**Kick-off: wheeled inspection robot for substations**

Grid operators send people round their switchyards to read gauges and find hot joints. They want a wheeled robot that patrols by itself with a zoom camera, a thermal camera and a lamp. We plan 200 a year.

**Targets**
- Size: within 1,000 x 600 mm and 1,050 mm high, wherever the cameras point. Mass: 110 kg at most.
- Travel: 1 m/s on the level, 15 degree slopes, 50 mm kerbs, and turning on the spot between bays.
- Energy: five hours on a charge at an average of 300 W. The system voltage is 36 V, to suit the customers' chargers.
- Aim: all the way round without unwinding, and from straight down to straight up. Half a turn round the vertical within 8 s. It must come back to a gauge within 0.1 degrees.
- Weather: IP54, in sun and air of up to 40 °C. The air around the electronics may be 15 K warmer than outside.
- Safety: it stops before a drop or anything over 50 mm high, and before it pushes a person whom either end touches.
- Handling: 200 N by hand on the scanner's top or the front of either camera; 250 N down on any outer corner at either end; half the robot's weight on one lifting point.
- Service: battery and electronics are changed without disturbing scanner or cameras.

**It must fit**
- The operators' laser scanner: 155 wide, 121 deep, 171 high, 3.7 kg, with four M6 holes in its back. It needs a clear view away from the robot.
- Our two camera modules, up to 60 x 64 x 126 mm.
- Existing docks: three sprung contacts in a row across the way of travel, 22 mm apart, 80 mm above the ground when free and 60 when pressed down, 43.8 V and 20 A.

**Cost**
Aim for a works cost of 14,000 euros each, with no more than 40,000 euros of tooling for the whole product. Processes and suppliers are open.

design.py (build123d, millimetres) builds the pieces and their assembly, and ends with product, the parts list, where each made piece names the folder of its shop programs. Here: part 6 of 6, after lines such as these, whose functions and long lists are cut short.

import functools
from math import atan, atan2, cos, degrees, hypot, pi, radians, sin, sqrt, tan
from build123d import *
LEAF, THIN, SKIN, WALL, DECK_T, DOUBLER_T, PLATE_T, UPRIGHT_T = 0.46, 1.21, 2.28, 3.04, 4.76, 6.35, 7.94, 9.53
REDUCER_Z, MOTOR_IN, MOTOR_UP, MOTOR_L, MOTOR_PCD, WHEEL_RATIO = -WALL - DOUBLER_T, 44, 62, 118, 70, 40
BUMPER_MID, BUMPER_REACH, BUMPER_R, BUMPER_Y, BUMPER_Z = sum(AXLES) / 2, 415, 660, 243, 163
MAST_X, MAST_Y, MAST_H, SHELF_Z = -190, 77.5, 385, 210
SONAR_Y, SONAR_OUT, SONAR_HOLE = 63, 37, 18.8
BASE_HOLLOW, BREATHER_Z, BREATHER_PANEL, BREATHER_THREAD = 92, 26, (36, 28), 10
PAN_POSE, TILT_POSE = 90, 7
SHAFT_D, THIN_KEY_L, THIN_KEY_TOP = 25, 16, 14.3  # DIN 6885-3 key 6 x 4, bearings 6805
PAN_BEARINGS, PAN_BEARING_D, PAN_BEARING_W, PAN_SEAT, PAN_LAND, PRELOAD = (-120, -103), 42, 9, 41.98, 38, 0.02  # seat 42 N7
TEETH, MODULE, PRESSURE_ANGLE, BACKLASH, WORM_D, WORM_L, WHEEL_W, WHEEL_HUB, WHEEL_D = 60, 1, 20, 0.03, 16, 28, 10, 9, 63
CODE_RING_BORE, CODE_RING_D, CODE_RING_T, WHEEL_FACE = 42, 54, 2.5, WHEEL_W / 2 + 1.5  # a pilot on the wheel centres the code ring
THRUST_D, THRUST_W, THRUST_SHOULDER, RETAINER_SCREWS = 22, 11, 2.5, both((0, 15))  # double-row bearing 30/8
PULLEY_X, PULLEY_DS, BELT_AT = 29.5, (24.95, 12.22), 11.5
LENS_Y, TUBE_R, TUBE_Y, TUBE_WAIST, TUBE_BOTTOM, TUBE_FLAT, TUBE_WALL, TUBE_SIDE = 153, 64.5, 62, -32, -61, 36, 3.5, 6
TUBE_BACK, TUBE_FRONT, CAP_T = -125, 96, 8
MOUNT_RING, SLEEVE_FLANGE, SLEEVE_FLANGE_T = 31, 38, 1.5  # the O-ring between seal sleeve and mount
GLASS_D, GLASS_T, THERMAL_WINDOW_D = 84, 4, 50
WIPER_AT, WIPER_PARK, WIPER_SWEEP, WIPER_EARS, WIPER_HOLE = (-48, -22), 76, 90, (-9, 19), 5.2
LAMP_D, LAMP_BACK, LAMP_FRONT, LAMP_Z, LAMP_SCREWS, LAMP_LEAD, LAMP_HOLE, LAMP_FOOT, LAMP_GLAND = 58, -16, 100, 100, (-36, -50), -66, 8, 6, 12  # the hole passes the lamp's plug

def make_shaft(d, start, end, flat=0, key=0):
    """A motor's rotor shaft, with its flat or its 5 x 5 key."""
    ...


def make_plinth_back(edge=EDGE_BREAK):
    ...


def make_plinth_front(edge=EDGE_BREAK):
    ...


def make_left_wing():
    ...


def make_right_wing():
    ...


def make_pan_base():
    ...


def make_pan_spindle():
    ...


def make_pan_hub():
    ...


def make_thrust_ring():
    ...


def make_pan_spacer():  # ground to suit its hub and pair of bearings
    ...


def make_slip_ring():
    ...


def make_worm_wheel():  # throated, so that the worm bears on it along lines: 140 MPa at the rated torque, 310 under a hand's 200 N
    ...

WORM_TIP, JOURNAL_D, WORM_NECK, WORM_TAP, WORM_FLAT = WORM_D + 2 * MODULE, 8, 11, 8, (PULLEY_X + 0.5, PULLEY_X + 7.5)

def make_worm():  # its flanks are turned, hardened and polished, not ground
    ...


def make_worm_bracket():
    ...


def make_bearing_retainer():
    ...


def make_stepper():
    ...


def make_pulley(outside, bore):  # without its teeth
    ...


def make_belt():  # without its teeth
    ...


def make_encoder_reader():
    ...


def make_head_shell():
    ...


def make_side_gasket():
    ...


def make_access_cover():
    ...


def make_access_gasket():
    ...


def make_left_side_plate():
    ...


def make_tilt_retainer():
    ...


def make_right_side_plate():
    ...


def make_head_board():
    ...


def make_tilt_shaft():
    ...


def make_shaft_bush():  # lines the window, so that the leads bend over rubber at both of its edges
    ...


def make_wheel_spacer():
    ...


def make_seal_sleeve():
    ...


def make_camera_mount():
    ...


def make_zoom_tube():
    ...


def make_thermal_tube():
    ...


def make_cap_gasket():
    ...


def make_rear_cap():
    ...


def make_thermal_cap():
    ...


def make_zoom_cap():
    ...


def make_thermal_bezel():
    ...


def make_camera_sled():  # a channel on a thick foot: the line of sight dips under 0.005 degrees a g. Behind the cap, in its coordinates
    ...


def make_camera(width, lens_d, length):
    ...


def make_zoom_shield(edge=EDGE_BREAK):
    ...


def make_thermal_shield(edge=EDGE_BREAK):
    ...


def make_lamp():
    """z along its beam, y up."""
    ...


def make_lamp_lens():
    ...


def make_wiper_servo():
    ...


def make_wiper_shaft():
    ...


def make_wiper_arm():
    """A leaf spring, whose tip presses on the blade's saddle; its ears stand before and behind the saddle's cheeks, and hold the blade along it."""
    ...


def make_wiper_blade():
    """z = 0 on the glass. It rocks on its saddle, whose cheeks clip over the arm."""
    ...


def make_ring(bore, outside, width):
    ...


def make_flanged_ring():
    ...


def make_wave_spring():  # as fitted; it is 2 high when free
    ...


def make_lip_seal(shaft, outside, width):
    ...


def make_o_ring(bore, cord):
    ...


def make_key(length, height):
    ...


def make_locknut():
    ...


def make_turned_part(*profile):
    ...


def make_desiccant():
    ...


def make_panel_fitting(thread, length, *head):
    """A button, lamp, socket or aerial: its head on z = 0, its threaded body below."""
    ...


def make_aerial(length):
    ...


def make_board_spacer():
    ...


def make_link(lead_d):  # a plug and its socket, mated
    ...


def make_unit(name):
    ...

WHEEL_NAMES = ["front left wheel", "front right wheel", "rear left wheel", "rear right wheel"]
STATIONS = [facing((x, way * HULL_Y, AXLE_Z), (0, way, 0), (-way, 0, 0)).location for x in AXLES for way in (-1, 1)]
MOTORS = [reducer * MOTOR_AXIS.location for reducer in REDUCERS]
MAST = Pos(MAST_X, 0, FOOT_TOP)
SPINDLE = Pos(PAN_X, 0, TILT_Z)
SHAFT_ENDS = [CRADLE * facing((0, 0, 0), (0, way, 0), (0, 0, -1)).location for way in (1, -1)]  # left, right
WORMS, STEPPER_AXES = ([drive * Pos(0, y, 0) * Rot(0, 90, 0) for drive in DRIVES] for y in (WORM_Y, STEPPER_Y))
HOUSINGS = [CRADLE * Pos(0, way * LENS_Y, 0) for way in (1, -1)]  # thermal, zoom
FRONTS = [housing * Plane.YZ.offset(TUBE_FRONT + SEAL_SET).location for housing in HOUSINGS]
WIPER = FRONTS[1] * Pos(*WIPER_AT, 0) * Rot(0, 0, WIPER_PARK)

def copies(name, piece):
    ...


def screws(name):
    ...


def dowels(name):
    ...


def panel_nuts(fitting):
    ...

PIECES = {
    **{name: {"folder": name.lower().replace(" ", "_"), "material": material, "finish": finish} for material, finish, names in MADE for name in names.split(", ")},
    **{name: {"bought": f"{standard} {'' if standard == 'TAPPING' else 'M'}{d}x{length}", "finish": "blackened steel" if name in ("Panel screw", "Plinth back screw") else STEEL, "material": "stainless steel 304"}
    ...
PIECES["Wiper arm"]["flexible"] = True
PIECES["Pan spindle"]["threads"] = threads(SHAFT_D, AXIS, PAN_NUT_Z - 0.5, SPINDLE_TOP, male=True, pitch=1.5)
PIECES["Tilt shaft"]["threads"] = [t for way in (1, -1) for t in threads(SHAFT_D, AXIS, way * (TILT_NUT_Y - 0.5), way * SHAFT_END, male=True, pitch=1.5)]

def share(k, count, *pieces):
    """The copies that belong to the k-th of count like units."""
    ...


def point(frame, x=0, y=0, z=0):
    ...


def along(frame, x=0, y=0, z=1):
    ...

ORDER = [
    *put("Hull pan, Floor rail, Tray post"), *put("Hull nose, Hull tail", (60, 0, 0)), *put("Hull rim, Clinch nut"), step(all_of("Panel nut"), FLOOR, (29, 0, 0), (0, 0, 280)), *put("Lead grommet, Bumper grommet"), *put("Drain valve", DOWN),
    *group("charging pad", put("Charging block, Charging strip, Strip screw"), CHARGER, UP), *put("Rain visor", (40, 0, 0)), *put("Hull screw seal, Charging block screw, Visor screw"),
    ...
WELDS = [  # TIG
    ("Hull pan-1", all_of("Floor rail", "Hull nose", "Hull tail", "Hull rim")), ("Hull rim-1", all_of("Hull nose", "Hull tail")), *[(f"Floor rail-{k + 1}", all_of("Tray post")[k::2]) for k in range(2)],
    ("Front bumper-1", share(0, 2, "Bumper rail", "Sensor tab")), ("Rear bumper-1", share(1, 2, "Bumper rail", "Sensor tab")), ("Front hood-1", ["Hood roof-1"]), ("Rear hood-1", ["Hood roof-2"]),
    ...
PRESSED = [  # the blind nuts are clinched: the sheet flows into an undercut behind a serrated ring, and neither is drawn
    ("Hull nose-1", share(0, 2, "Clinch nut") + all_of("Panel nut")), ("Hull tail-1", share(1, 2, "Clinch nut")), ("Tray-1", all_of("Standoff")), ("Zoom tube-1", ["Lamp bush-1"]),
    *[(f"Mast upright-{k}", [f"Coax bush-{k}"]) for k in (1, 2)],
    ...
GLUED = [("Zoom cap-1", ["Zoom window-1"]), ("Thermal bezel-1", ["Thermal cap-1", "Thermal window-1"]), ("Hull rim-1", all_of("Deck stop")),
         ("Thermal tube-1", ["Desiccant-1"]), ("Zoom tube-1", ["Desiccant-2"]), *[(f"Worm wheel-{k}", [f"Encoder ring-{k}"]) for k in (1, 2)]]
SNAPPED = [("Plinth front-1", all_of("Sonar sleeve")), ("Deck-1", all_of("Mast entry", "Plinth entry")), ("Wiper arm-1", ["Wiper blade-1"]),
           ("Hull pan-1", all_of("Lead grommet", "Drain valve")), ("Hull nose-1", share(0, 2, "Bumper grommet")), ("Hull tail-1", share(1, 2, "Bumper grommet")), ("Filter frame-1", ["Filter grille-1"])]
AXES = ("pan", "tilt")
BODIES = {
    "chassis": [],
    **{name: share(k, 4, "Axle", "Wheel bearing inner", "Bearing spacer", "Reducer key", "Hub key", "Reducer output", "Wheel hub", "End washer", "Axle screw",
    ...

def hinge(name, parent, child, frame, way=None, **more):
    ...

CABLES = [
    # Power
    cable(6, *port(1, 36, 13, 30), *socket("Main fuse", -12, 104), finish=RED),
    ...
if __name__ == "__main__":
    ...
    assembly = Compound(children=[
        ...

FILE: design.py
        *copies("Plinth back", make_plinth_back()),  # Plinth back
        *copies("Plinth front", make_plinth_front()),  # Plinth front
        *copies("Left wing", make_left_wing()),  # Left wing
        *copies("Right wing", make_right_wing()),  # Right wing
        *copies("Sonar sleeve", make_turned_part((13.4, 2), (22, 2), (24, 0), (SONAR_HOLE, 0), (SONAR_HOLE, -SKIN), (SONAR_HOLE + 1.2, -SKIN), (SONAR_HOLE - 1, -7), (13.4, -7))),  # Sonar sleeve
        *copies("Sonar", make_turned_part((0, 2), (14, 2), (14, -16), (8, -16), (8, -22), (0, -22))),  # Sonar
        *copies("Pan base", make_pan_base()),  # Pan base
        *copies("Breather", make_panel_fitting(BREATHER_THREAD, 8, (20, 0), (20, 3), (17, 5), (0, 5))),  # Breather
        *copies("Base link", make_link(5)),  # Base link
        *copies("Head link", make_link(4)),  # Head link
        *copies("Pan spindle", make_pan_spindle()),  # Pan spindle
        *copies("Slip ring", make_slip_ring()),  # Slip ring
        *copies("Slip ring rotor", make_turned_part((0, 0), (12, 0), (12, 35.8), (7, 35.8), (7, 44), (0, 44))),  # Slip ring rotor
        *copies("Slip ring O-ring", make_o_ring(18, 2)),  # Slip ring O-ring
        *copies("Hub O-ring", make_o_ring(45, 2)),  # Hub O-ring
        *copies("Sleeve O-ring", make_o_ring(MOUNT_RING, 2)),  # Sleeve O-ring
        *copies("Mount O-ring", make_o_ring(40, 2)),  # Mount O-ring
        *copies("Wiper O-ring", make_o_ring(5, 1.5)),  # Wiper O-ring
        *copies("Desiccant", make_desiccant()),  # Desiccant
        *copies("Pan hub", make_pan_hub()),  # Pan hub
        *copies("Pan spacer", make_pan_spacer()),  # Pan spacer
        *copies("Thrust ring", make_thrust_ring()),  # Thrust ring
        *copies("Pan bearing outer", make_ring(32, PAN_BEARING_D, PAN_BEARING_W)),  # Pan bearing outer
        *copies("Pan bearing inner", make_ring(SHAFT_D, 31.4, PAN_BEARING_W)),  # Pan bearing inner
        *copies("Tilt bearing outer", make_ring(29.4, 37, 7)),  # Tilt bearing outer
        *copies("Tilt bearing inner", make_ring(SHAFT_D, 28.8, 7)),  # Tilt bearing inner
        *copies("Wave spring", make_wave_spring()),  # Wave spring
        *copies("Pan seal", make_lip_seal(28, PAN_BEARING_D, 5)),  # Pan seal
        *copies("Tilt seal", make_lip_seal(28, 37, 5)),  # Tilt seal
        *copies("Thin key", make_key(THIN_KEY_L, 4)),  # Thin key
        *copies("Locknut", make_locknut()),  # Locknut
        *copies("Worm wheel", make_worm_wheel()),  # Worm wheel
        *copies("Encoder ring", make_ring(CODE_RING_BORE, CODE_RING_D, CODE_RING_T)),  # Encoder ring
        *copies("Encoder reader", make_encoder_reader()),  # Encoder reader
        *copies("Worm bracket", make_worm_bracket()),  # Worm bracket
        *copies("Worm", make_worm()),  # Worm
        *copies("Worm bearing outer", make_flanged_ring()),  # Worm bearing outer
        *copies("Worm bearing inner", make_ring(8, 11.6, 6)),  # Worm bearing inner
        *copies("Thrust bearing outer", make_ring(13.4, THRUST_D, THRUST_W)),  # Thrust bearing outer
        *copies("Thrust bearing inner", make_ring(JOURNAL_D, 12.8, THRUST_W)),  # Thrust bearing inner
        *copies("Bearing retainer", make_bearing_retainer()),  # Bearing retainer
        *copies("Tilt retainer", make_tilt_retainer()),  # Tilt retainer
        *copies("Worm washer", make_ring(4.3, 11, 1)),  # Worm washer
        *copies("Stepper", make_stepper()),  # Stepper
        *copies("Stepper rotor", make_shaft(5, -33.9, 24, 18)),  # Stepper rotor
        *copies("Worm pulley", make_pulley(PULLEY_DS[0], 8.02)),  # Worm pulley
        *copies("Motor pulley", make_pulley(PULLEY_DS[1], 5.02)),  # Motor pulley
        *copies("Belt", make_belt()),  # Belt
        *copies("Head shell", make_head_shell()),  # Head shell
        *copies("Side gasket", make_side_gasket()),  # Side gasket
        *copies("Left side plate", make_left_side_plate()),  # Left side plate
        *copies("Right side plate", make_right_side_plate()),  # Right side plate
        *copies("Board spacer", make_board_spacer()),  # Board spacer
        *copies("Head board", make_head_board()),  # Head board
        *copies("Access gasket", make_access_gasket()),  # Access gasket
        *copies("Access cover", make_access_cover()),  # Access cover
        *copies("Tilt shaft", make_tilt_shaft()),  # Tilt shaft
        *copies("Shaft bush", make_shaft_bush()),  # Shaft bush
        *copies("Wheel spacer", make_wheel_spacer()),  # Wheel spacer
        *copies("Seal sleeve", make_seal_sleeve()),  # Seal sleeve

        *copies("Camera mount", make_camera_mount()),  # Camera mount
        *copies("Thermal tube", make_thermal_tube()),  # Thermal tube
        *copies("Zoom tube", make_zoom_tube()),  # Zoom tube
        *copies("Cap gasket", make_cap_gasket()),  # Cap gasket
        *copies("Rear cap", make_rear_cap()),  # Rear cap
        *copies("Thermal cap", make_thermal_cap()),  # Thermal cap
        *copies("Zoom cap", make_zoom_cap()),  # Zoom cap
        *copies("Thermal bezel", make_thermal_bezel()),  # Thermal bezel
        *copies("Thermal window", make_ring(0, THERMAL_WINDOW_D, 2.5)),  # Thermal window
        *copies("Zoom window", make_ring(0, GLASS_D - 2, GLASS_T)),  # Zoom window
        *copies("Camera sled", make_camera_sled()),  # Camera sled
        *copies("Thermal camera", make_camera(60, 52, 115)),  # Thermal camera
        *copies("Zoom camera", make_camera(52, 58, 122)),  # Zoom camera
        *copies("Thermal shield", make_thermal_shield()),  # Thermal shield
        *copies("Zoom shield", make_zoom_shield()),  # Zoom shield
        *copies("Shield washer", make_ring(4.3, 9, 0.8)),  # Shield washer
        *copies("Lamp bush", make_ring(2.5, LAMP_HOLE + 0.5, 10)),  # Lamp bush
        *copies("Lamp", make_lamp()),  # Lamp
        *copies("Lamp lens", make_lamp_lens()),  # Lamp lens
        *copies("Wiper servo", make_wiper_servo()),  # Wiper servo
        *copies("Wiper shaft", make_wiper_shaft()),  # Wiper shaft
        *copies("Wiper arm", make_wiper_arm()),  # Wiper arm
        *copies("Wiper blade", make_wiper_blade()),  # Wiper blade
        *copies("Stop button", make_panel_fitting(22, 42, (30, 0), (30, 9), (22, 11), (22, 17), (38, 19), (38, 26), (28, 30), (0, 31))),  # Stop button
        *copies("Charging socket", make_panel_fitting(30, 30, (48, 0), (48, 5), (44, 7), (44, 12), (40, 14), (34, 14), (32, 11), (12, 11), (10, 14), (0, 14))),  # Charging socket
        *copies("Key switch", make_panel_fitting(19, 28, (26, 0), (26, 3), (20, 7), (12, 7), (12, 5), (0, 5))),  # Key switch
        *copies("Beacon", make_panel_fitting(22, 30, (48, 0), (48, 3), (44, 3), (44, 11), (39, 16), (22, 18), (0, 18.5))),  # Beacon
        *copies("Light sensor", make_panel_fitting(10, 14, (14, 0), (14, 2), (9, 4), (0, 4.5))),  # Light sensor
        *copies("Microphone", make_panel_fitting(10, 14, (14, 0), (14, 2), (9, 3), (9, 2), (0, 2))),  # Microphone
        *copies("Aerial", make_aerial(212)),  # Aerial
        *copies("Short aerial", make_aerial(96)),  # Short aerial
        *panel_nuts("Stop button"),  # Stop nut
        *panel_nuts("Charging socket"),  # Socket nut
        *panel_nuts("Key switch"),  # Key nut
        *panel_nuts("Beacon"),  # Beacon nut
        *panel_nuts("Light sensor"),  # Light sensor nut
        *panel_nuts("Microphone"),  # Microphone nut
        *panel_nuts("Aerial"),  # Aerial nut
        *panel_nuts("Short aerial"),  # Short aerial nut
        *copies("Computer", make_unit("Computer")),  # Computer
        *copies("Network switch", make_unit("Network switch")),  # Network switch
        *copies("Inertial unit", make_unit("Inertial unit")),  # Inertial unit
        *copies("Remote receiver", make_unit("Remote receiver")),  # Remote receiver
        *copies("Converter", make_unit("Converter")),  # Converter
        *copies("Contactor", make_unit("Contactor")),  # Contactor
        *copies("Main fuse", make_unit("Main fuse")),  # Main fuse
        *dowels("Plinth dowel"),  # Plinth dowel
        *dowels("Base dowel"),  # Base dowel
        *dowels("Spindle dowel"),  # Spindle dowel
        *dowels("Side dowel"),  # Side dowel
        *dowels("Drive dowel"),  # Drive dowel
        *dowels("Mount dowel"),  # Mount dowel
        *dowels("Stop pin"),  # Stop pin
        *screws("Charging block screw"),  # Charging block screw
        *screws("Strip screw"),  # Strip screw
        *screws("Visor screw"),  # Visor screw
        *screws("Panel screw"),  # Panel screw
        *screws("Bumper screw"),  # Bumper screw
        *screws("Edge screw"),  # Edge screw
        *screws("Sensor screw"),  # Sensor screw
        *screws("DIN rail screw"),  # DIN rail screw
        *screws("End stop screw"),  # End stop screw
        *screws("Driver screw"),  # Driver screw
        *screws("Earth screw"),  # Earth screw
        *screws("Battery screw"),  # Battery screw
        *screws("Tray screw"),  # Tray screw
        *screws("Unit screw"),  # Unit screw
        *screws("Power board screw"),  # Power board screw
        *screws("Housing screw"),  # Housing screw
        *screws("Motor screw"),  # Motor screw
        *screws("Axle screw"),  # Axle screw
        *screws("Wheel screw"),  # Wheel screw
        *screws("Ring screw"),  # Ring screw
        *screws("Deck screw"),  # Deck screw
        *screws("Hatch screw"),  # Hatch screw
        *screws("Fan screw"),  # Fan screw
        *screws("Cowl screw"),  # Cowl screw
        *screws("Post screw"),  # Post screw
        *screws("Foot screw"),  # Foot screw
        *screws("Bulkhead screw"),  # Bulkhead screw
        *screws("Block screw"),  # Block screw
        *screws("Handle screw"),  # Handle screw
        *screws("Stay screw"),  # Stay screw
        *screws("Stand screw"),  # Stand screw
        *screws("Upright screw"),  # Upright screw
        *screws("Scanner plate screw"),  # Scanner plate screw
        *screws("Scanner screw"),  # Scanner screw
        *screws("Bezel screw"),  # Bezel screw
        *screws("Case screw"),  # Case screw
        *screws("Mast screw"),  # Mast screw
        *screws("Bracket screw"),  # Bracket screw
        *screws("Bridge screw"),  # Bridge screw
        *screws("Plinth screw"),  # Plinth screw
        *screws("Plinth back screw"),  # Plinth back screw
        *screws("Base screw"),  # Base screw
        *screws("Spindle screw"),  # Spindle screw
        *screws("Pan hub screw"),  # Pan hub screw
        *screws("Drive screw"),  # Drive screw
        *screws("Stepper screw"),  # Stepper screw
        *screws("Reader screw"),  # Reader screw
        *screws("Retainer screw"),  # Retainer screw
        *screws("Tilt retainer screw"),  # Tilt retainer screw
        *screws("Jack screw"),  # Jack screw
        *screws("Worm screw"),  # Worm screw
        *screws("Set screw"),  # Set screw
        *screws("Side screw"),  # Side screw
        *screws("Head board screw"),  # Head board screw
        *screws("Access screw"),  # Access screw
        *screws("Mount screw"),  # Mount screw
        *screws("Mount plug"),  # Mount plug
        *screws("Front cap screw"),  # Front cap screw
        *screws("Rear cap screw"),  # Rear cap screw
        *screws("Sled screw"),  # Sled screw
        *screws("Camera screw"),  # Camera screw
        *screws("Shield screw"),  # Shield screw
        *screws("Lamp screw"),  # Lamp screw
        *screws("Servo screw"),  # Servo screw
        *screws("Wiper screw"),  # Wiper screw
    ])

    product = {
        "name": "Substation inspection robot",
        "yearly": 200,
        "pieces": PIECES,
        "bodies": BODIES,
        "joins": [[a, b, how] for how, pairs in (("weld", WELDS), ("press", PRESSED), ("glue", GLUED), ("snap", SNAPPED)) for a, others in pairs for b in others],
        "joints": [
            *[hinge(name, "chassis", name, station, [0, 1, 0]) for name, station in zip(WHEEL_NAMES, STATIONS)],
            *[hinge(f"{name} rotor", "chassis", f"{name} rotor", motor) for name, motor in zip(WHEEL_NAMES, MOTORS)],
            hinge("pan", "chassis", "head", SPINDLE),
            hinge("tilt", "head", "cameras", SHAFT_ENDS[1], range=[-90 - TILT_POSE, 90 - TILT_POSE]),
            *[hinge(f"{axis} worm", "head", f"{axis} worm", worm) for axis, worm in zip(AXES, WORMS)],
            *[hinge(f"{axis} rotor", "head", f"{axis} rotor", stepper) for axis, stepper in zip(AXES, STEPPER_AXES)],
            hinge("wiper", "cameras", "wiper", WIPER, along(WIPER, z=-1), range=[0, WIPER_SWEEP]),
        ],
        "couples": [
            *[{"follows": f"{name} rotor", "drive": name, "ratio": WHEEL_RATIO * (-1) ** k, "between": share(k, 4, "Reducer input", "Reducer output"), "unit": True} for k, name in enumerate(WHEEL_NAMES)],
            *[{"follows": f"{axis} worm", "drive": axis, "ratio": TEETH * (-1) ** k, "between": share(k, 2, "Worm", "Worm wheel")} for k, axis in enumerate(AXES)],
            *[{"follows": f"{axis} rotor", "drive": f"{axis} worm", "between": share(k, 2, "Motor pulley", "Worm pulley"), "belt": f"Belt-{k + 1}"} for k, axis in enumerate(AXES)],
        ],
        "drives": [
            # 0.64 N m x 40 x 0.9; the drivers limit the peak to the reducer's, and the brakes give 32 N m. It is rated for slopes of 20 degrees, and tips at 29
            *[{"joint": name, "by": share(k, 4, "Wheel motor", "Wheel rotor"), "rated": 22, "peak": 40, "speed": 450, "brake": True} for k, name in enumerate(WHEEL_NAMES)],
            # 0.2 N m running x 120 x 0.35; the greased worms lock themselves
            {"joint": "pan", "by": ["Stepper-1", "Stepper rotor-1"], "rated": 5, "peak": 10, "speed": 30},
            {"joint": "tilt", "by": ["Stepper-2", "Stepper rotor-2"], "rated": 6, "peak": 10, "speed": 15},
            {"joint": "wiper", "by": ["Wiper servo-1", "Wiper shaft-1"], "rated": 0.12, "peak": 0.35, "speed": 120},
        ],
        "rolls": {"along": [1, 0, 0], "wheels": [[name, f"Tyre-{k + 1}"] for k, name in enumerate(WHEEL_NAMES)]},
        "tools": [{"on": f"{kind} cap-1", "at": point(front, z=CAP_T), "payload_kg": 0} for kind, front in zip(("Thermal", "Zoom"), FRONTS)],
        "cables": CABLES,
        "order": ORDER,
        "show": [
            {"move": {"roll": 350}, "seconds": 1.4},
            {"move": {"pan": -55, "tilt": 48}, "seconds": 1.5},
            {"move": {"wiper": WIPER_SWEEP}, "seconds": 0.6},
            {"move": {"wiper": 0}, "seconds": 0.6},
            {"move": {"pan": -185, "tilt": -45}, "seconds": 2},
            {"move": {"roll": 0, "pan": 0, "tilt": 0}, "seconds": 2},
        ],
        "spec": {
            "size": [868, 525, 926], "volts": 36, "watts": 300, "run_hours": 5, "ip": 54,
            "grams": 95000,
            # Half of the robot on one handle; a hand on a bumper's end, on the mast's top and on a camera housing's nose
            "loads": [{"on": "Handle-1", "newtons": 470, "way": [0, 0, 1]},
                      {"on": "Front bumper-1", "newtons": 250, "way": [0, 0, -1], "at": [-340, BUMPER_Y - 15, BUMPER_Z]},
                      {"on": "Mast back-1", "newtons": 200, "way": [0, 1, 0], "at": point(MAST, 26, -MAST_Y, MAST_H - 10)},
                      {"on": "Zoom tube-1", "newtons": 200, "way": [0, 0, -1], "at": point(HOUSINGS[1], TUBE_FRONT, 0, TUBE_R)}],
        },
    }
